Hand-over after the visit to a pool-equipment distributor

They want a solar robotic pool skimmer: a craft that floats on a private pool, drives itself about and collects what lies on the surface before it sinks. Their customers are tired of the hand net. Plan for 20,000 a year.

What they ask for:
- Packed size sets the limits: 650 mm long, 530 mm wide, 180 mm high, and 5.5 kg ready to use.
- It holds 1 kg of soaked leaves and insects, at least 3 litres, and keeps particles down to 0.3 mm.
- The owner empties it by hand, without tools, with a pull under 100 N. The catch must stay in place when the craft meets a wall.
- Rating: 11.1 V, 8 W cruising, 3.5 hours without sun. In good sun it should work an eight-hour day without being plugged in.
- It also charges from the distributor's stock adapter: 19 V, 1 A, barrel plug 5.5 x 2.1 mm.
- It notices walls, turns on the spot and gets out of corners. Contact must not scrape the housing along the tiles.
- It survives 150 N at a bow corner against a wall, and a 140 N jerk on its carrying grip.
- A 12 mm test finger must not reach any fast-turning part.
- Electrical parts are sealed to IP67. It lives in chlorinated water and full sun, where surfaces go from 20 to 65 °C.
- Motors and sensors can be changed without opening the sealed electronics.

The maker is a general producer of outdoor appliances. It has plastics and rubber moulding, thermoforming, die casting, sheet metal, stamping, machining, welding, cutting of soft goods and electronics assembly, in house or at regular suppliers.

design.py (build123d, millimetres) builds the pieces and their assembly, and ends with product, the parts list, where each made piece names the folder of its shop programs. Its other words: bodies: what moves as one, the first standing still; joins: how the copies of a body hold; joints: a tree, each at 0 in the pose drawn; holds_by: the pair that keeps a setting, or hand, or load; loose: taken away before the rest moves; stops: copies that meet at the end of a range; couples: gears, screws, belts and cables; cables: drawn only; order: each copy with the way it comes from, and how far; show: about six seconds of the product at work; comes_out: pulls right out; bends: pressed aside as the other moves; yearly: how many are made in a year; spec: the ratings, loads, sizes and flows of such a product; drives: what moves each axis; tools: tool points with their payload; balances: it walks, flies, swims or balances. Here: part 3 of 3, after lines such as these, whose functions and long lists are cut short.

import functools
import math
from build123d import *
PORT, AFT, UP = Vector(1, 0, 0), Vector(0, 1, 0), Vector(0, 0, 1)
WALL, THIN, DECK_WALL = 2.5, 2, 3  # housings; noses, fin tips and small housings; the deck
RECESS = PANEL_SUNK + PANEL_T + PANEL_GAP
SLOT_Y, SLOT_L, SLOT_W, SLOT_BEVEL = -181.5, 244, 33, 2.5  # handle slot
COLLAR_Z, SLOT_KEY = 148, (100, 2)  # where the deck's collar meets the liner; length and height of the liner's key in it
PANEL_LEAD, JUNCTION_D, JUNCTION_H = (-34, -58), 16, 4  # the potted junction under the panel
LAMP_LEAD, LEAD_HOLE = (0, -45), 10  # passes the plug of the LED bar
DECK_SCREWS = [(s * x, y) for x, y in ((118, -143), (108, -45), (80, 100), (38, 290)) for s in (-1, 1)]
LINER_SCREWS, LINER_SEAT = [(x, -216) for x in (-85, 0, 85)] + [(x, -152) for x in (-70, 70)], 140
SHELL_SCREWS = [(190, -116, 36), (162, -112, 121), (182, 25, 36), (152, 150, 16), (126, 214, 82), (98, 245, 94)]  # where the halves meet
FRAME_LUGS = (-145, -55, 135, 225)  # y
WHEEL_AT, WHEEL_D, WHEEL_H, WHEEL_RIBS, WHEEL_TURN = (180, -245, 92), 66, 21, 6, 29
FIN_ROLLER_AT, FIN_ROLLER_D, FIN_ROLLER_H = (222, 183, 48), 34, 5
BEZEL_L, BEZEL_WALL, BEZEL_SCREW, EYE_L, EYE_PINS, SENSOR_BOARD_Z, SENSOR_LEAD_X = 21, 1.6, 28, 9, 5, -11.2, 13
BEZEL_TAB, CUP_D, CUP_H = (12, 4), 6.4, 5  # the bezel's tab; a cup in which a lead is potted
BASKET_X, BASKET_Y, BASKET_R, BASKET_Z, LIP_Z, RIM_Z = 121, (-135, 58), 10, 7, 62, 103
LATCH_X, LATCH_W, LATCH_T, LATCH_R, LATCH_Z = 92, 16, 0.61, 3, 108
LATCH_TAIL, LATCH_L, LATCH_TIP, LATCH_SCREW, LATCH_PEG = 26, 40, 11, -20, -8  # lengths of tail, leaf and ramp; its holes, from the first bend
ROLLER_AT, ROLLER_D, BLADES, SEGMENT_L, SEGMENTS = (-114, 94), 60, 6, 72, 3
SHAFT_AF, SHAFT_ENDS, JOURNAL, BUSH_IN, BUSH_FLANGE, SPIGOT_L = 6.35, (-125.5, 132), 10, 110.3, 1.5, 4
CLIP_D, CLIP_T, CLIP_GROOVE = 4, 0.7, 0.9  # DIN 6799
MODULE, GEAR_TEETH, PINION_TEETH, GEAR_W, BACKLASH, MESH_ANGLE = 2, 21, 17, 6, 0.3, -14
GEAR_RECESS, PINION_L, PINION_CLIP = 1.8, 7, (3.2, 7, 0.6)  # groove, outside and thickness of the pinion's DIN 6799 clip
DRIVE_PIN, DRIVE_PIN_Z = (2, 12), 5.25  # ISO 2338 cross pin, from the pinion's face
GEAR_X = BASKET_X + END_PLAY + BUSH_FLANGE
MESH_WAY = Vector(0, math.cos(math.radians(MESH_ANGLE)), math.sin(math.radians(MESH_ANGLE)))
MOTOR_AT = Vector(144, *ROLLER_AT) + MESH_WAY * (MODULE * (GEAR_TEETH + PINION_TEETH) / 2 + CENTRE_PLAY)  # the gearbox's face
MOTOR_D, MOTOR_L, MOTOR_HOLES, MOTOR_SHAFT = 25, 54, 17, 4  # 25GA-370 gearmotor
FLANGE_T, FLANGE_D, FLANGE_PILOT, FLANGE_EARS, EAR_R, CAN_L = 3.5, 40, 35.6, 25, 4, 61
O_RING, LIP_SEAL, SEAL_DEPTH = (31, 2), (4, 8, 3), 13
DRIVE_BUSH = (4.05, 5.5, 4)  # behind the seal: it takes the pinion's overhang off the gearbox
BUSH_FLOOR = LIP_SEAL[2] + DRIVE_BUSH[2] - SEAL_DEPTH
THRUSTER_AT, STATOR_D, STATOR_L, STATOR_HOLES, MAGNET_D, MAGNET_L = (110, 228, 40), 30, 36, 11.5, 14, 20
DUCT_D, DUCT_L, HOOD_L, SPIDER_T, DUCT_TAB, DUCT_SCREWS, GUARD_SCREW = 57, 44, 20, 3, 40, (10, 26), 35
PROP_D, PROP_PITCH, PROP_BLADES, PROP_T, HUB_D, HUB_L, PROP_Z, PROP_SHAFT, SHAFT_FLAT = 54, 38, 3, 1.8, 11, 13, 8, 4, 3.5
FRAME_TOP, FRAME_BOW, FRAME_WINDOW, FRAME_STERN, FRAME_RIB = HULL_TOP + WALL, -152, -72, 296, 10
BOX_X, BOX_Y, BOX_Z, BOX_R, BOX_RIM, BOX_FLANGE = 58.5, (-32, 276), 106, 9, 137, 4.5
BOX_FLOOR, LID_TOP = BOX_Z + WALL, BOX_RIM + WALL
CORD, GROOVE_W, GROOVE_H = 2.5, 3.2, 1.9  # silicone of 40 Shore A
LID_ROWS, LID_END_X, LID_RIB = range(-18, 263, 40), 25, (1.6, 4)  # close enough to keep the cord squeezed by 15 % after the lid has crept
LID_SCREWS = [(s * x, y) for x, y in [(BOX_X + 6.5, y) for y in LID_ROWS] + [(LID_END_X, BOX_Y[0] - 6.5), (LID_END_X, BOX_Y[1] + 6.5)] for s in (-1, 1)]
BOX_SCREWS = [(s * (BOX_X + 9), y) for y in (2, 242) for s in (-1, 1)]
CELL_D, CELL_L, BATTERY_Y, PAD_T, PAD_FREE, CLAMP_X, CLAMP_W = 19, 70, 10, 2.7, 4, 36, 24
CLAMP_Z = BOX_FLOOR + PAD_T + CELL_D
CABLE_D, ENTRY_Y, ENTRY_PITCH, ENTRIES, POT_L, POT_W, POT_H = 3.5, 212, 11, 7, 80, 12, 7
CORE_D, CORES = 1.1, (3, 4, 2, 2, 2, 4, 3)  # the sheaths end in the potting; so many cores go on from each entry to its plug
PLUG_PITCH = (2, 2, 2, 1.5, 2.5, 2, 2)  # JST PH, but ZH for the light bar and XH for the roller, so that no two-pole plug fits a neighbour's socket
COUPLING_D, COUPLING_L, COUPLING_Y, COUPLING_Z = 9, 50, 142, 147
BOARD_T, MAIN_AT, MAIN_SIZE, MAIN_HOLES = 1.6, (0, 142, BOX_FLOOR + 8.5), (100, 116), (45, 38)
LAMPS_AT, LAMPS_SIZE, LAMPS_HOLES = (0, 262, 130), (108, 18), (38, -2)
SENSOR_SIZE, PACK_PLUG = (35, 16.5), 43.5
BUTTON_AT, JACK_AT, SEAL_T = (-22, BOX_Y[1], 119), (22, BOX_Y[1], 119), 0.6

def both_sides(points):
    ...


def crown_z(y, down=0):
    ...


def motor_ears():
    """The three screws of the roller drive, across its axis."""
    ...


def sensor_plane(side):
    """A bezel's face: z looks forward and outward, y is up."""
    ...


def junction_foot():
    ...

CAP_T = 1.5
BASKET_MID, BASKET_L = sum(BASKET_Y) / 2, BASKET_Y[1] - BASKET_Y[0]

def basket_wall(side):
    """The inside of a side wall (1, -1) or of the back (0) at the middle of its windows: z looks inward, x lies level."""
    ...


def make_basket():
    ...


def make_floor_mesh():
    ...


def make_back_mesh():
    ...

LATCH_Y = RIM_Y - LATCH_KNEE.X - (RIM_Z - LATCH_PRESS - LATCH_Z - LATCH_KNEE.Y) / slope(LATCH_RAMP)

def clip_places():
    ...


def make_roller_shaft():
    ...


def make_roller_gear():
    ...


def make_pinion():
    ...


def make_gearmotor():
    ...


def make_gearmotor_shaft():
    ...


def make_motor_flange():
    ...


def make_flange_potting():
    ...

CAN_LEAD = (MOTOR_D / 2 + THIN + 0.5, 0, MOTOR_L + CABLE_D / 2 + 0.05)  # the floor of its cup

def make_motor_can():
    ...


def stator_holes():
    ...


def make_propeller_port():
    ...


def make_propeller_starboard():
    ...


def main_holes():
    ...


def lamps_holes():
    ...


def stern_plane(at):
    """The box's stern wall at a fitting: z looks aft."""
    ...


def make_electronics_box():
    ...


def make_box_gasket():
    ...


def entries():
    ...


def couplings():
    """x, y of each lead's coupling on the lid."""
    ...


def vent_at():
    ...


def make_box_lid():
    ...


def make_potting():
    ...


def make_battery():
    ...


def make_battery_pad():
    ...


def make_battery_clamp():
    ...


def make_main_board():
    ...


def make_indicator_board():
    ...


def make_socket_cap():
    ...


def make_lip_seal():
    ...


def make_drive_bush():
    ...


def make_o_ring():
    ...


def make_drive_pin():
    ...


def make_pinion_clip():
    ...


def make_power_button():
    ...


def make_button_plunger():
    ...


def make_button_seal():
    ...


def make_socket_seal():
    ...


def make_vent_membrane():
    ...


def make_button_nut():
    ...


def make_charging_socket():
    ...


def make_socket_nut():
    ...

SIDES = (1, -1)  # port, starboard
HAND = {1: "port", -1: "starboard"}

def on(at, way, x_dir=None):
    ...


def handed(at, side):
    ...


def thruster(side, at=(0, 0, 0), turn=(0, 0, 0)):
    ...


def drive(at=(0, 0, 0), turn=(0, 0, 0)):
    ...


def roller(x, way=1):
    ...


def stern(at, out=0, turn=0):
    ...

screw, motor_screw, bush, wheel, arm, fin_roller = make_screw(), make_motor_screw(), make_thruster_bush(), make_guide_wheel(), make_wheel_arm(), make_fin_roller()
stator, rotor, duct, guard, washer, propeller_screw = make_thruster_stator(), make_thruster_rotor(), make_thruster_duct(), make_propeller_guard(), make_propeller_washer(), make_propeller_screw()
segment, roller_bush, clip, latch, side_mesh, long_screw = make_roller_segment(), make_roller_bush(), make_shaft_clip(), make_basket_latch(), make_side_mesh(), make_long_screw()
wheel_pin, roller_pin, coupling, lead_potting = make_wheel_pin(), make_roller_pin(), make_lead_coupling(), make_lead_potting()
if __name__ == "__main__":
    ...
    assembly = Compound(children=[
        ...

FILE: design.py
        *[thruster(side, (0, 0, -SPIDER_T), (180, 0, 0)) * bush for side in SIDES],  # Duct bush
        *[thruster(side, (*at, SPIDER_T)) * motor_screw for side in SIDES for at in stator_holes()],  # Stator screw, thread lock
        thruster(1, (0, 0, PROP_Z)) * make_propeller_port(),  # Propeller port-1
        thruster(-1, (0, 0, PROP_Z)) * make_propeller_starboard(),  # Propeller starboard-1
        *[thruster(side, (0, 0, PROP_Z + HUB_L)) * washer for side in SIDES],  # Propeller washer
        *[thruster(side, (0, 0, PROP_Z + HUB_L + 0.3)) * propeller_screw for side in SIDES],  # Propeller screw, thread lock
        *[thruster(side, (0, 0, DUCT_L)) * guard for side in SIDES],  # Propeller guard
        *[thruster(side, (0, GUARD_SCREW, DUCT_L + WALL)) * screw for side in SIDES],  # Guard screw
        drive() * make_motor_flange(),  # Motor flange-1
        drive((0, 0, -SEAL_DEPTH)) * make_lip_seal(),  # Lip seal-1
        drive((0, 0, BUSH_FLOOR - DRIVE_BUSH[2])) * make_drive_bush(),  # Drive bush-1
        drive((0, 0, O_RING[1] / 2 - 1.5)) * make_o_ring(),  # Can O-ring-1
        drive() * make_gearmotor(),  # Roller gearmotor-1
        on(MOTOR_AT, PORT, -MESH_WAY) * make_gearmotor_shaft(),  # Roller gearmotor shaft-1
        *[drive((k * MOTOR_HOLES / 2, 0, -FLANGE_T), (180, 0, 0)) * motor_screw for k in SIDES],  # Gearmotor screw
        drive((0, 0, -FLANGE_T)) * make_flange_potting(),  # Flange potting-1
        drive() * make_motor_can(),  # Motor can-1
        *[drive((*ear, WALL)) * long_screw for ear in motor_ears()],  # Drive screw
        on(Vector(GEAR_X + DRIVE_PIN_Z, MOTOR_AT.Y, MOTOR_AT.Z) - MESH_WAY * DRIVE_PIN[1] / 2, MESH_WAY) * make_drive_pin(),  # Drive pin-1
        on((GEAR_X, MOTOR_AT.Y, MOTOR_AT.Z), PORT, -MESH_WAY) * make_pinion(),  # Pinion-1
        on((GEAR_X + GEAR_RECESS - PINION_CLIP[2] - 0.12, MOTOR_AT.Y, MOTOR_AT.Z), PORT, -MESH_WAY) * make_pinion_clip(),  # Pinion clip-1
        Location() * make_basket(),  # Basket-1
        Location((0, BASKET_MID, BASKET_Z + WALL)) * make_floor_mesh(),  # Floor mesh-1
        basket_wall(0).location * make_back_mesh(),  # Back mesh-1
        *[basket_wall(side).location * side_mesh for side in SIDES],  # Side mesh
        roller(0) * make_roller_shaft(),  # Roller shaft-1
        *[roller(BUSH_IN - SPIGOT_L - 0.3 - k * SEGMENT_L, -1) * segment for k in range(SEGMENTS)],  # Roller segment
        *[roller(side * (GEAR_X - BUSH_FLANGE), side) * roller_bush for side in SIDES],  # Roller bush
        roller(GEAR_X) * make_roller_gear(),  # Roller gear-1
        *[roller(x + (CLIP_GROOVE - CLIP_T) / 2) * Rot(0, 0, 180) * clip for x in clip_places()],  # Shaft clip
        *[Location((side * LATCH_X, LATCH_Y, LATCH_Z)) * latch for side in SIDES],  # Basket latch
        *[on((side * LATCH_X, LATCH_Y + LATCH_SCREW, LATCH_Z - LATCH_T), -UP) * screw for side in SIDES],  # Latch screw
        Location() * make_electronics_box(),  # Electronics box-1
        Location((0, 0, BOX_RIM - GROOVE_H + CORD / 2)) * make_box_gasket(),  # Box gasket-1
        Location() * make_box_lid(),  # Box lid-1
        Location(vent_at()) * make_vent_membrane(),  # Vent membrane-1
        Location() * make_potting(),  # Potting-1
        *[on((*at, COUPLING_Z), AFT) * coupling for at in couplings()],  # Lead coupling
        *[on((*at, LID_TOP), UP) * screw for at in LID_SCREWS],  # Lid screw
        *[on((*at, FRAME_TOP + WALL), UP) * screw for at in BOX_SCREWS],  # Box screw
        Location((0, BATTERY_Y, BOX_FLOOR)) * make_battery_pad(),  # Battery pad-1
        Location((0, BATTERY_Y, CLAMP_Z - CELL_D / 2)) * make_battery(),  # Battery-1
        Location((0, BATTERY_Y, CLAMP_Z)) * make_battery_clamp(),  # Battery clamp-1
        *[on((side * CLAMP_X, BATTERY_Y, CLAMP_Z + WALL), UP) * screw for side in SIDES],  # Clamp screw
        Location(MAIN_AT) * make_main_board(),  # Main board-1
        Location(LAMPS_AT) * make_indicator_board(),  # Indicator board-1
        *[on((*at, z + BOARD_T), UP) * screw for holes, z in ((main_holes(), MAIN_AT[2]), (lamps_holes(), LAMPS_AT[2])) for at in holes],  # Board screw
        stern(BUTTON_AT) * make_button_seal(),  # Button seal-1
        stern(BUTTON_AT, SEAL_T) * make_power_button(),  # Power button-1
        stern(BUTTON_AT, SEAL_T) * make_button_plunger(),  # Power button plunger-1
        stern(BUTTON_AT, -WALL - 3) * make_button_nut(),  # Power button nut-1
        stern(JACK_AT) * make_socket_seal(),  # Socket seal-1
        stern(JACK_AT, SEAL_T) * make_charging_socket(),  # Charging socket-1
        stern(JACK_AT, -WALL - 4) * make_socket_nut(),  # Charging socket nut-1
        stern(JACK_AT, SEAL_T, 180) * make_socket_cap(),  # Socket cap-1
    ])


STATOR_SCREW, PROPELLER_SCREW = "Stator screw, thread lock", "Propeller screw, thread lock"


def copies(name, count, first=1):
    return [f"{name}-{k}" for k in range(first, first + count)]


def own(name, side, count=1):
    """The copies that belong to one side; port has the first ones."""
    return copies(name, count, 1 if side > 0 else count + 1)


def put(names, way=None, travel=20):
    return {"put": [names] if isinstance(names, str) else names} | ({"from": list(way), "travel": travel} if way else {})


def poured(names):
    return put(names) | {"in_place": "poured"}


def group(name, steps, way, travel):
    return [{"group": name, "steps": steps}, put("@" + name, way, travel)]

def pontoon_steps(side):
    hand, out = HAND[side], PORT * side
    motor = [put(own("Thruster stator", side)), put(own("Stator bush", side), AFT, 36), put(own("Thruster rotor", side), AFT, 36)]
    duct = [put(own("Thruster duct", side)), put(own("Duct bush", side), -AFT), *group(f"{hand} motor", motor, -AFT, 30), put(own(STATOR_SCREW, side, 3), AFT, 55),
            put(f"Propeller {hand}-1", AFT, 45), put(own("Propeller washer", side), AFT, 30), put(own(PROPELLER_SCREW, side), AFT, 35), put(own("Propeller guard", side), AFT), put(own("Guard screw", side), AFT)]
    tip = [put(f"Fin tip {hand}-1"), put(own("Fin roller", side), out, 35), put(own("Roller pin", side), -UP)]
    shell = [put(f"Side shell {hand}-1"), put(f"Side liner {hand}-1", -out, 60), *group(f"{hand} fin tip", tip, out, 25), put(own("Fin screw", side, 2), -out, 70)]
    roller_drive = [put("Motor flange-1"), put("Drive bush-1", -PORT), put("Lip seal-1", -PORT), put(["Roller gearmotor-1", "Roller gearmotor shaft-1"], PORT, 30), put(copies("Gearmotor screw", 2), -PORT, 25),
                    poured("Flange potting-1"), put("Drive pin-1", MESH_WAY, 25), put("Can O-ring-1", PORT, 65), put("Motor can-1", PORT, 65), poured("Lead potting-3")]
    pinion = [put("Pinion-1", -PORT, 60), put("Pinion clip-1") | {"path": [list(MESH_WAY * 6), list(-PORT * 60)]}]
    return [put(f"Inner hull {hand}-1"), put(f"Guide plate {hand}-1", -out, 25), put(own("Plate screw", side, 2), out, 60),
            put(own("Wheel arm", side), out, 60), put(own("Arm screw", side, 2), out, 50), put(f"Nose cap {hand}-1", -AFT, 90), put(own("Cap screw", side, 2), out, 50),
            put(own("Guide wheel", side), -AFT, 50), put(own("Wheel pin", side), UP, 32),
            put(f"Nose cone {hand}-1", -AFT, 80), put(own("Cone screw", side), out, 55), *group(f"{hand} thruster", duct, out, 60), put(own("Duct screw", side, 2), out, 45),
            *([*group("roller drive", roller_drive, out, 75), put(copies("Drive screw", 3), out, 80), *pinion] if side > 0 else []),
            put(f"Float {hand}-1", out, 125), *group(f"{hand} shell", shell, out, 130), put(own("Shell screw", side, len(SHELL_SCREWS)), -out, 85)]


def sensor_steps(side):
    back = -sensor_plane(side).z_dir
    pod = [put(own("Sensor bezel", side)), put(own("Sensor sleeve", side, 2), back, 35), put(own("Ultrasonic transducer", side, 2), -back), put(own("Sensor board", side), back, 25), put(own("Sensor cap", side), back),
           poured(own("Lead potting", side))]
    return [*group(f"{HAND[side]} sensor", pod, -UP, 25), put(own("Sensor screw", side), -UP)]


STERN_WAY = stern_plane(BUTTON_AT).z_dir
BOX_STEPS = [put("Electronics box-1"), put(["Button seal-1", "Socket seal-1"], STERN_WAY), put(["Power button-1", "Power button plunger-1"], STERN_WAY, 35), put("Power button nut-1", -STERN_WAY, 25), put("Charging socket-1", STERN_WAY, 25),
             put("Charging socket nut-1", -STERN_WAY), put("Socket cap-1", STERN_WAY), put("Battery pad-1", UP, 35), put("Battery-1", UP, 35), put("Battery clamp-1", UP), put(copies("Clamp screw", 2), UP),
             put("Main board-1", UP, 30), put("Indicator board-1", UP), put(copies("Board screw", 6), UP, 35), put("Box gasket-1", UP),
             *group("lid", [put("Box lid-1"), poured("Potting-1"), put("Vent membrane-1", UP), put(copies("Lead coupling", ENTRIES), UP)], UP, 20), put(copies("Lid screw", len(LID_SCREWS)), UP)]
DECK_STEPS = [put("Deck-1"), poured("Panel bed-1"), put("Solar panel-1", UP), put("LED bar-1", UP), put("Light strip-1", UP), put(copies("Indicator lens", 4), -UP), *sensor_steps(1), *sensor_steps(-1),
              put("Handle liner-1", -UP), put(copies("Liner screw", len(LINER_SCREWS)), -UP)]
ROLLER_STEPS = [put("Roller shaft-1"), put("Roller segment-1", -PORT, 245), put("Roller segment-2", -PORT, 170), put("Roller segment-3", -PORT, 100)]
BASKET_STEPS = [put("Basket-1"), put("Floor mesh-1", UP, 100), put("Back mesh-1", basket_wall(0).z_dir, 30), *[put(own("Side mesh", side), basket_wall(side).z_dir, 30) for side in SIDES],
                *group("roller", ROLLER_STEPS, UP, 45), put("Roller bush-1", PORT, 30), put("Roller bush-2", -PORT, 30), put("Roller gear-1", PORT), put(copies("Shaft clip", 2), MESH_WAY, 25)]
BOARD_TOP, BOARD_BOW, BOARD_END = MAIN_AT[2] + BOARD_T + 2.5, MAIN_AT[1] - MAIN_SIZE[1] / 2, MAIN_AT[1] + MAIN_SIZE[1] / 2  # the plugs' height; the main board's edges


def lead(d, points, finish="black rubber"):
    """A cable through (place, heading) pairs; none crosses a moving joint."""
    return {"d": d, "finish": finish, "through": [["hull", list(at), list(Vector(way).normalized())] for at, way in points]}


def core(entry, k):
    """One core from its plug on the main board to the lid's well, folded back over the board so that the lid lifts 150 with it plugged in."""
    off, fold, floor = PLUG_PITCH[entry] * (k - (CORES[entry] - 1) / 2), BOARD_TOP + 11, LID_TOP - POT_H - THIN
    x, bundled = entries()[entry] + off, Vector(entries()[entry] + 0.3 * off, ENTRY_Y + 0.6 * (-1) ** k, floor)
    points = [((x, BOARD_BOW + 2, BOARD_TOP), -AFT), ((x, BOARD_BOW - 8, BOARD_TOP), -AFT), ((x, BOARD_BOW - 13.5, (BOARD_TOP + fold) / 2), UP), ((x, BOARD_BOW - 8, fold), AFT), ((x, ENTRY_Y - 45, fold), AFT),
              ((x, ENTRY_Y - 6, floor - 5), AFT), (bundled, UP), (bundled + UP * (THIN + 1), UP)]
    return lead(CORE_D, points, f"{('red', 'black', 'white', 'blue')[k]} rubber")


def indicator_wire(x):
    """One wire of the indicator board's lead, pin 1 to pin 1: the two sockets face each other, so the lead makes half a turn."""
    start, end = Vector(x, BOARD_END - 1, BOARD_TOP - 1), Vector(-x, LAMPS_AT[1] - LAMPS_SIZE[1] / 2 + 1, LAMPS_AT[2] + BOARD_T + 1.5)
    return lead(0.8, [(start, AFT), ((start + end) / 2 + UP * x, 2 * (end - start).normalized() - AFT), (end, AFT)], "grey rubber")


def leaving(entry, points, side=1):
    """An entry's cores; their tail from the potted well to its coupling; and the lead from there on."""
    x, y = couplings()[entry]
    tail = [((x, ENTRY_Y, LID_TOP - POT_H + 1), UP), ((x, ENTRY_Y, LID_TOP - 2.2), UP), ((x, ENTRY_Y - 11, LID_TOP + 8.8), -AFT), ((x, y + COUPLING_L / 2, COUPLING_Z), -AFT)]
    onward = [((x, y - COUPLING_L / 2, COUPLING_Z), -AFT)] + [(handed(at, side), handed(heading, side)) for at, heading in points]
    return *[core(entry, k) for k in range(CORES[entry])], lead(CABLE_D, tail), lead(CABLE_D, onward)


ON_LID, ON_FRAME = LID_TOP + LID_RIB[1] + CABLE_D / 2 + 0.2, FRAME_TOP + CABLE_D / 2 + 0.3  # heights of a lead that lies there


def slack(near, far, y, pitch=26):
    """Three legs of spare lead across the lid, from y forward. With them the deck is held 200 over the hull while its couplings are mated."""
    legs = []
    for k, (start, end, way) in enumerate(((near, far, 1), (far, near, -1), (near, far, 1))):
        legs += [((x, y - k * pitch, ON_LID), PORT * way) for x in (start, end)] + [((end + way * pitch / 2, y - (k + 0.5) * pitch, ON_LID), -AFT)]
    return legs


MOTOR_BACK = MOTOR_AT + PORT * CAN_LEAD[2]
THRUSTER_WAY = [((33, 110, 146.5), -AFT), ((47, 96, ON_LID), PORT), ((65, 112, ON_LID), (0.4, 1, 0)), ((74, 138, 139.5), (0.2, 1, -0.3)), ((77, 160, ON_FRAME), AFT), ((77, 172, ON_FRAME), AFT), ((87, 195, ON_FRAME + 0.5), (1, 0.8, -0.1)),
                ((104, 204, 118), (0.35, 0.05, -1)), ((THRUSTER_AT[0], 204, 80), -UP), ((THRUSTER_AT[0], 204, THRUSTER_AT[2] + STATOR_D / 2), -UP)]
SENSOR_WAY = [((22, 104, ON_LID), -AFT), ((44, 82, ON_LID), PORT), ((85, 74, 143), (1, -0.5, -0.2)), ((118, 35, ON_FRAME), -AFT), ((104, 8, ON_FRAME), -AFT), ((124, -28, ON_FRAME), (0.2, -1, 0)), ((120, -72, 139.5), -AFT),
              ((133, -104, 134.5), -AFT), ((133, -116, 134.5), -AFT), ((136, -178, 136), (0.1, -1, 0)),
              *[(sensor_plane(1).from_local_coords((SENSOR_LEAD_X, 0, z)), sensor_plane(1).z_dir) for z in (-BEZEL_L - CAP_T - CUP_H - 1, SENSOR_BOARD_Z - BOARD_T)]]
PANEL_WAY = [((11, 68, ON_LID), -AFT), *slack(26, 60, 53), ((73, -42, 141.5), -AFT), ((57, PANEL_LEAD[1], 140.5), -PORT), (handed(junction_foot(), -1) + (11, 0, -11), -PORT), (handed(junction_foot(), -1), UP)]
LAMP_WAY = [((0, 62, ON_LID), -AFT), *slack(22, 52, 46), ((52, -32, ON_LID), -PORT), ((20, -20, ON_LID), -PORT), ((LAMP_LEAD[0], LAMP_LEAD[1] + 11, 144.4), -AFT), ((*LAMP_LEAD, crown_z(LAMP_LEAD[1], RECESS)), UP)]
MOTOR_WAY = [((11, 96, ON_LID), -AFT), ((38, 69, ON_LID), PORT), ((72, 62, 144.5), (1, -0.5, -0.1)), ((90, 25, ON_FRAME), -AFT), ((90, -50, ON_FRAME), -AFT), ((112, -72, ON_FRAME), PORT), ((146, -72, ON_FRAME), PORT),
             ((166, -60, 120), (0.5, 0.6, -0.8)), ((179, -43, 99), (0.45, 0.25, -0.8)), *[(MOTOR_BACK + AFT * y, -AFT) for y in (CAN_LEAD[0] + CUP_H + 0.5, MOTOR_D / 2 - 2)]]


GREY, CARBON, BLACK, MESH = "#a2a3a5 plastic", "#333438 plastic", "#262626 plastic", "#dcdcdc plastic"


def made(name, material, finish, **more):
    return {name: {"folder": name.lower().replace(" ", "_"), "material": material, "finish": finish, **more}}


def tapped(d, pitch, places, z0, z1):
    return [{"male": False, "d": d, "pitch": pitch, "from": [*at, z0], "to": [*at, z1]} for at in places]


THRUSTER = "wet-rotor sensorless brushless motor 12 V 5 W, 2000 rpm, 0.015 N m, potted stator"
GEARMOTOR = "gear motor 25 x 54, 12 V 2 W, 78:1, 80 rpm, 0.15 N m, with suppression capacitor, shaft 4 x 21 with cross hole and clip groove"
BUTTON = "panel push button 12 mm, latching, flush, 2 A, sealed IP67"
THRUSTER_BUSH = {"bought": "flanged plain bush 4 x 5.5 x 4, flange 9.5, water-lubricated plastic", "material": "acetal (POM)", "finish": "white plastic", "grams": 0.12}
STAINLESS, EPDM = {"material": "stainless steel 316", "finish": "stainless steel"}, {"material": "rubber EPDM", "finish": "black rubber"}

product = {
    "name": "Solar robotic pool skimmer (floating surface cleaner)",
    "yearly": 20000,
    "pieces": {
        **made("Deck", "ASA", GREY), **made("Handle liner", "ASA", BLACK), **made("Light strip", "PC", "#f2f2f2 plastic"), **made("Indicator lens", "PC", "#f2f2f2 plastic"),
        **made("Sensor bezel", "ASA", GREY), **made("Sensor sleeve", "silicone", "#8c8d90 plastic"), **made("Sensor cap", "ASA", GREY), **made("Sensor board", "FR4", "green"),
        **{k: v for hand in HAND.values() for name, material, finish in (
            ("Side shell", "ASA", GREY), ("Side liner", "ASA", BLACK), ("Inner hull", "ASA", "#4a4b4e plastic"), ("Float", "foam", BLACK), ("Nose cone", "ASA", CARBON), ("Nose cap", "ASA", CARBON),
            ("Fin tip", "ASA", CARBON), ("Guide plate", "ASA", CARBON), ("Propeller", "PP-GF30", BLACK)) for k, v in made(f"{name} {hand}", material, finish).items()},
        **made("Wheel arm", "PP-GF30", BLACK), **made("Guide wheel", "acetal (POM)", "#3a3a3a plastic"), **made("Fin roller", "acetal (POM)", BLACK),
        **made("Thruster duct", "PP-GF30", BLACK), **made("Propeller guard", "PP-GF30", BLACK), **made("Motor flange", "PC-ABS", BLACK), **made("Motor can", "PC-ABS", BLACK),
        **made("Pinion", "acetal (POM)", BLACK), **made("Roller gear", "acetal (POM)", BLACK), **made("Roller bush", "acetal (POM)", BLACK), **made("Roller segment", "PP", BLACK),
        **made("Roller shaft", "stainless steel 316", "stainless steel"), **made("Basket", "PP", "#8e8f91 plastic"), **made("Basket latch", "stainless spring steel 301", "stainless steel", flexible=True),
        **made("Floor mesh", "fabric", MESH), **made("Back mesh", "fabric", MESH), **made("Side mesh", "fabric", MESH),
        **made("Centre frame", "ASA", "#4a4b4e plastic"), **made("Electronics box", "PC-ABS V0", BLACK), **made("Box lid", "PC", "clear"), **made("Box gasket", "silicone", "#c0501e plastic"),
        **made("Battery pad", "foam", BLACK), **made("Battery clamp", "PC-ABS V0", BLACK), **made("Socket cap", "silicone", BLACK), **made("Main board", "FR4", "green"), **made("Indicator board", "FR4", "green"),
        "Solar panel": {"bought": "solar panel 18 V 10 W, ETFE laminate, semi-flexible", "material": "FR4", "finish": "#2b2b2d plastic", "grams": 300},
        "Panel bed": {"bought": "elastic polyurethane adhesive", "material": "rubber", "finish": "black rubber", "grams": 37},
        "LED bar": {"bought": "LED light bar 12 V 0.5 W, potted IP68", "material": "PC", "finish": "white plastic", "grams": 5},
        "Ultrasonic transducer": {"bought": "ultrasonic transducer 40 kHz, 14 mm, sealed", "material": "aluminium", "finish": "#b4b5b7 paint", "grams": 3},
        "Thruster stator": {"bought": THRUSTER, "material": "epoxy", "finish": BLACK, "grams": 95, "threads": tapped(3, 0.5, stator_holes(), 0, -7)},
        "Thruster rotor": {"bought": THRUSTER, **STAINLESS, "grams": 26, "threads": tapped(2, 0.4, [(0, 0)], PROP_Z + HUB_L, PROP_Z + HUB_L - 8)},
        "Stator bush": THRUSTER_BUSH, "Duct bush": THRUSTER_BUSH,
        "Roller gearmotor": {"bought": GEARMOTOR, "material": "steel", "finish": "zinc steel", "grams": 82, "threads": tapped(3, 0.5, both_sides([(MOTOR_HOLES / 2, 0)]), 0, 6)},
        "Roller gearmotor shaft": {"bought": GEARMOTOR, **STAINLESS, "grams": 3},
        "Lip seal": {"bought": "rotary shaft seal 4 x 8 x 3, EPDM, greased", **EPDM, "grams": 0.3},
        "Drive bush": {"bought": "plain bush 4 x 5.5 x 4, self-lubricating plastic", "material": "acetal (POM)", "finish": "white plastic", "grams": 0.06}, "Drive pin": {"bought": "ISO2338 2x12", **STAINLESS},
        "Can O-ring": {"bought": "ORING 31x2", "material": "rubber EPDM"},  # 50 Shore A: a harder ring bends the plastic flanges apart
        "Battery": {"bought": "lithium-ion battery pack 3S 18650, 11.1 V 2.6 Ah, with protection and thermistor", "finish": "#2a5fb0 plastic", "grams": 155},
        **{name: {"bought": "polyurethane potting resin", "material": "resin", "finish": BLACK, "grams": grams} for name, grams in (("Potting", 6), ("Flange potting", 2.3), ("Lead potting", 0.15))},
        "Lead coupling": {"bought": "inline cable connector, plug and socket, 4 poles, keyed, in five codings, 2 A, IP68", "material": "PVC", "finish": BLACK, "grams": 4},
        "Vent membrane": {"bought": "acoustic vent membrane 10 mm, self-adhesive, IP67", "material": "fabric", "finish": "white plastic", "grams": 0.02},
        "Button seal": {"bought": "sealing washer 12 x 14 x 0.75", **EPDM, "grams": 0.04}, "Socket seal": {"bought": "sealing washer 8 x 10 x 0.75", **EPDM, "grams": 0.03},
        "Power button": {"bought": BUTTON, **STAINLESS, "grams": 5, "threads": [{"male": True, "d": 12, "pitch": 0.75, "from": [0, 0, 0], "to": [0, 0, -12]}]},
        "Power button plunger": {"bought": BUTTON, **STAINLESS, "grams": 0.8},
        "Power button nut": {"bought": BUTTON, **STAINLESS, "grams": 1.1, "threads": tapped(12, 0.75, [(0, 0)], 0, 3)},
        "Charging socket": {"bought": "DC barrel socket, panel 5.5 x 2.1, M8, 24 V 2 A, sealed IP67", "finish": BLACK, "grams": 2, "threads": [{"male": True, "d": 8, "pitch": 1, "from": [0, 0, 0], "to": [0, 0, -8]}]},
        "Charging socket nut": {"bought": "thin panel nut M8x1, hexagon 13, 4 thick, brass", "material": "brass", "finish": "nickel", "grams": 3.46, "threads": tapped(8, 1, [(0, 0)], 0, 4)},
        **{f"{name} screw": {"bought": "TAPPING 2.9x9.5", **STAINLESS} for name in "Liner Deck Frame Shell Fin Cone Cap Arm Plate Duct Guard Latch Lid Box Clamp Board".split()},
        **{f"{name} screw": {"bought": "TAPPING 2.9x13", **STAINLESS} for name in ("Drive", "Sensor")}, STATOR_SCREW: {"bought": "ISO7045 M3x8", **STAINLESS}, "Gearmotor screw": {"bought": "ISO7045 M3x8", **STAINLESS},
        PROPELLER_SCREW: {"bought": "ISO7045 M2x6", **STAINLESS}, "Propeller washer": {"bought": "ISO7089 M2", **STAINLESS},
        "Wheel pin": {"bought": "ISO2338 4x30", **STAINLESS}, "Shaft clip": {"bought": "DIN6799 4", **STAINLESS}, "Pinion clip": {"bought": "DIN6799 3.2", **STAINLESS},
        "Roller pin": {"bought": "knurled dowel pin 3 x 12, straight knurl 3.25 x 3 at one end", **STAINLESS, "grams": 0.66},  # the knurl, which bites into the fin's lower pad, isn't drawn
    },
    "bodies": {
        "hull": ["Centre frame-1"],
        **{f"{HAND[side]} propeller": [f"Propeller {HAND[side]}-1", *own("Thruster rotor", side), *own("Propeller washer", side), *own(PROPELLER_SCREW, side)] for side in SIDES},
        **{f"{HAND[side]} guide wheel": own("Guide wheel", side) for side in SIDES},
        **{f"{HAND[side]} fin roller": own("Fin roller", side) for side in SIDES},
        "pinion": ["Pinion-1", "Roller gearmotor shaft-1", "Drive pin-1", "Pinion clip-1"],
        "basket": ["Basket-1", "Floor mesh-1", "Back mesh-1", *copies("Side mesh", 2)],
        "roller": ["Roller shaft-1", "Roller gear-1", *copies("Roller segment", SEGMENTS), *copies("Roller bush", 2), *copies("Shaft clip", 2)],
        "button": ["Power button plunger-1"],
        "cap": ["Socket cap-1"],
    },
    "joins": [
        *[[name, "Deck-1", "glue"] for name in ("Panel bed-1", "LED bar-1", "Light strip-1", *copies("Indicator lens", 4))], ["Solar panel-1", "Panel bed-1", "glue"],
        *[[f"Sensor sleeve-{k}", f"Sensor bezel-{(k + 1) // 2}", "press"] for k in range(1, 5)],
        *[[f"Ultrasonic transducer-{k}", other, how] for k in range(1, 5) for other, how in ((f"Sensor sleeve-{k}", "press"), (f"Sensor board-{(k + 1) // 2}", "solder"))],
        *[[f"{a}-{k}", f"{b}-{k}", how] for k in (1, 2) for a, b, how in (("Sensor cap", "Sensor bezel", "glue"), ("Lead potting", "Sensor cap", "glue"), ("Stator bush", "Thruster stator", "press"), ("Duct bush", "Thruster duct", "press"))],
        *[[f"Side liner {hand}-1", f"Side shell {hand}-1", "glue"] for hand in HAND.values()],
        *[[*own("Roller pin", side), f"Fin tip {HAND[side]}-1", "press"] for side in SIDES],
        *[[name, "Basket-1", "weld"] for name in ("Floor mesh-1", "Back mesh-1", *copies("Side mesh", 2))],  # heat-sealed
        *[[name, "Box lid-1", "rests"] for name in copies("Lead coupling", ENTRIES)],  # they lie in saddles, where their leads and the deck keep them
        ["Potting-1", "Box lid-1", "glue"], ["Lead potting-3", "Motor can-1", "glue"], ["Flange potting-1", "Motor flange-1", "glue"],  # all potting is poured, and bonds as it cures
        *[[name, "Motor flange-1", "press"] for name in ("Lip seal-1", "Drive bush-1")], ["Battery pad-1", "Electronics box-1", "glue"], ["Vent membrane-1", "Box lid-1", "glue"],
    ],
    "joints": [
        *[{"name": f"{HAND[side]} {name}", "type": "hinge", "on": "hull", "moves": f"{HAND[side]} {name}", "at": list(handed(at, side)), "axis": list(axis)}
          for name, at, axis in (("propeller", THRUSTER_AT, AFT), ("guide wheel", WHEEL_AT, UP), ("fin roller", FIN_ROLLER_AT, UP)) for side in SIDES],
        {"name": "roller drive", "type": "hinge", "on": "hull", "moves": "pinion", "at": list(MOTOR_AT), "axis": list(PORT)},
        {"name": "basket", "type": "slide", "on": "hull", "moves": "basket", "at": [0, BASKET_MID, LIP_Z], "axis": list(-AFT), "range": [0, 170], "comes_out": True, "holds_by": ["Basket latch-1", "Basket-1"]},
        {"name": "roller", "type": "hinge", "on": "basket", "moves": "roller", "at": [0, *ROLLER_AT], "axis": list(PORT)},
        {"name": "power button", "type": "slide", "on": "hull", "moves": "button", "at": list(stern_plane(BUTTON_AT).origin), "axis": list(-STERN_WAY), "range": [0, 1.5]},
        {"name": "socket cap", "type": "slide", "on": "hull", "moves": "cap", "at": list(stern_plane(JACK_AT).origin), "axis": list(STERN_WAY), "range": [0, 20], "loose": True},  # it sticks in the socket by its soft plug
    ],
    "stops": [{"joint": "basket", "at": 0, "between": ["Basket-1", f"Inner hull {hand}-1"]} for hand in HAND.values()],
    "couples": [{"follows": "roller", "drive": "roller drive", "ratio": -PINION_TEETH / GEAR_TEETH, "between": ["Roller gear-1", "Pinion-1"]}],
    "bends": [[name, "Basket-1"] for name in copies("Basket latch", 2)],
    "drives": [
        *[{"joint": f"{HAND[side]} propeller", "by": own("Thruster stator", side) + own("Thruster rotor", side), "rated": 0.015, "peak": 0.035, "speed": 12000} for side in SIDES],
        {"joint": "roller drive", "by": ["Roller gearmotor-1", "Roller gearmotor shaft-1"], "rated": 0.15, "peak": 0.4, "speed": 480},
    ],
    "tools": [{"on": "Basket-1", "at": [0, BASKET_MID, BASKET_Z + WALL], "payload_kg": 1}],
    # It swims level, with the water line about 87 above the keels, 19 under the box. The foam carries 0.8 kg more before the box is wet;
    # the payload is soaked leaves, which weigh next to nothing until the skimmer is lifted out.
    "balances": True,
    # Rails: BAT, 9 to 12.6 V from the pack through a 3 A fuse; its one charger watches the thermistor and gives 0.65 A from the hot panel (18 V, 10 W) or 0.8 A from a 19 V, 1 A adapter;
    #   VM, which is BAT behind the power button (2 A): the button cuts all drives; 3.3 V, 0.5 A from a converter on VM.
    # Port and starboard thrusters (0.4 A, 0.7 A peak): a three-phase driver each, entries 7 and 1. Roller motor (0.2 A, limited to 0.53 A, backed off and stopped in a jam): bridge with shunt, entry 5.
    # Sensor boards (VM, ground, ping, echo): entries 6 and 2. Panel: charger, entry 3. LED bar (40 mA): low-side switch, entry 4.
    # Pack, power button, charging socket and indicator board plug in inside the box. There are no brakes, encoders or fans.
    # The seven leads outside the box part at couplings on its lid; thrusters, sensors, roller, panel and LED bar each have their own coding. Each lead has two to four cores in one sheath
    "cables": [
        *leaving(6, THRUSTER_WAY), *leaving(0, THRUSTER_WAY, -1), *leaving(5, SENSOR_WAY), *leaving(1, SENSOR_WAY, -1), *leaving(4, MOTOR_WAY),
        *leaving(2, PANEL_WAY, -1), *leaving(3, LAMP_WAY),
        *[lead(1.2, [(MOTOR_BACK + AFT * (MOTOR_D / 2 - 2) + UP * 0.7 * k, -AFT), (MOTOR_BACK + AFT + UP * 8 * k, UP * k - AFT)], f"{colour} rubber") for k, colour in ((1, "red"), (-1, "black"))],
        *[lead(1.6, [((22 + 2.5 * k, BATTERY_Y + CELL_L / 2, 115), AFT), ((PACK_PLUG + 2.5 * k, 78, BOARD_TOP), AFT), ((PACK_PLUG + 2.5 * k, BOARD_BOW + 5, BOARD_TOP), AFT)], f"{colour} rubber") for k, colour in ((-1, "red"), (0, "black"), (1, "white"))],
        *[lead(1.6, [((BUTTON_AT[0] + 1.25 * k, BOARD_END - 5, BOARD_TOP), AFT), (stern_plane(BUTTON_AT).from_local_coords((-2.5 * k, 0, SEAL_T - 23)), AFT)], "red rubber") for k in SIDES],
        *[lead(1.4, [((JACK_AT[0] + k, BOARD_END - 2, BOARD_TOP), AFT), (stern_plane(JACK_AT).from_local_coords((-2 * k, 0, SEAL_T - 13)), AFT)], f"{colour} rubber") for k, colour in ((1, "red"), (-1, "black"))],
        *[indicator_wire(x) for x in range(-2, 3)],
    ],
    # Leads are soldered or plugged before their housings are closed, and the couplings are mated while the deck is held over the hull; these are no steps here
    "order": [
        put("Centre frame-1"), put(copies("Basket latch", 2), -UP), put(copies("Latch screw", 2), -UP),
        *[step for side in SIDES for step in (*group(f"{HAND[side]} pontoon", pontoon_steps(side), -UP, 60), put([f"Frame screw-{k}" for k in range(2 if side > 0 else 1, 2 * len(FRAME_LUGS) + 1, 2)], UP, 40))],
        *group("box", BOX_STEPS, UP, 60), put(copies("Box screw", len(BOX_SCREWS)), UP, 30),
        *group("deck", DECK_STEPS, UP, 45), put(copies("Deck screw", len(DECK_SCREWS)), -UP, 30),
        *group("basket", BASKET_STEPS, -AFT, 350),
    ],
    "show": [
        {"move": {"power button": 1.5}, "seconds": 0.3}, {"light": True, "seconds": 0.3},
        {"move": {"port propeller": -1800, "starboard propeller": 1800, "roller drive": -950}, "seconds": 2, "steady": True},
        {"move": {"port propeller": -1080, "starboard propeller": 1080, "roller drive": -1300}, "seconds": 0.8, "steady": True},
        {"move": {"port propeller": -2160, "starboard propeller": 0, "roller drive": -1800, "starboard guide wheel": 360, "starboard fin roller": 720, "port guide wheel": -180, "port fin roller": -360}, "seconds": 1.2, "steady": True},
        {"move": {"basket": 150}, "seconds": 1.2}, {"move": {"basket": 0}, "seconds": 1},
    ],
    "spec": {"grams": 4800,
             "volts": 11.1, "watts": 8, "run_hours": 3.5,  # cruising, without sun; all three motors at their rating draw 12 W
             "ip": 67, "use": "outdoor, wet",  # holds for box, motors and sensors; the pontoons flood and drain by design
             "loads": [{"on": "Deck-1", "newtons": 140, "way": [0, -1, 0], "at": [0, SLOT_Y - SLOT_W / 2, COLLAR_Z + 1]},  # three times its weight on the handle
                       {"on": "Guide wheel-1", "newtons": 150, "way": [0, 1, 0], "at": list(Vector(WHEEL_AT) - AFT * WHEEL_D / 2)}]},  # meeting the wall
}
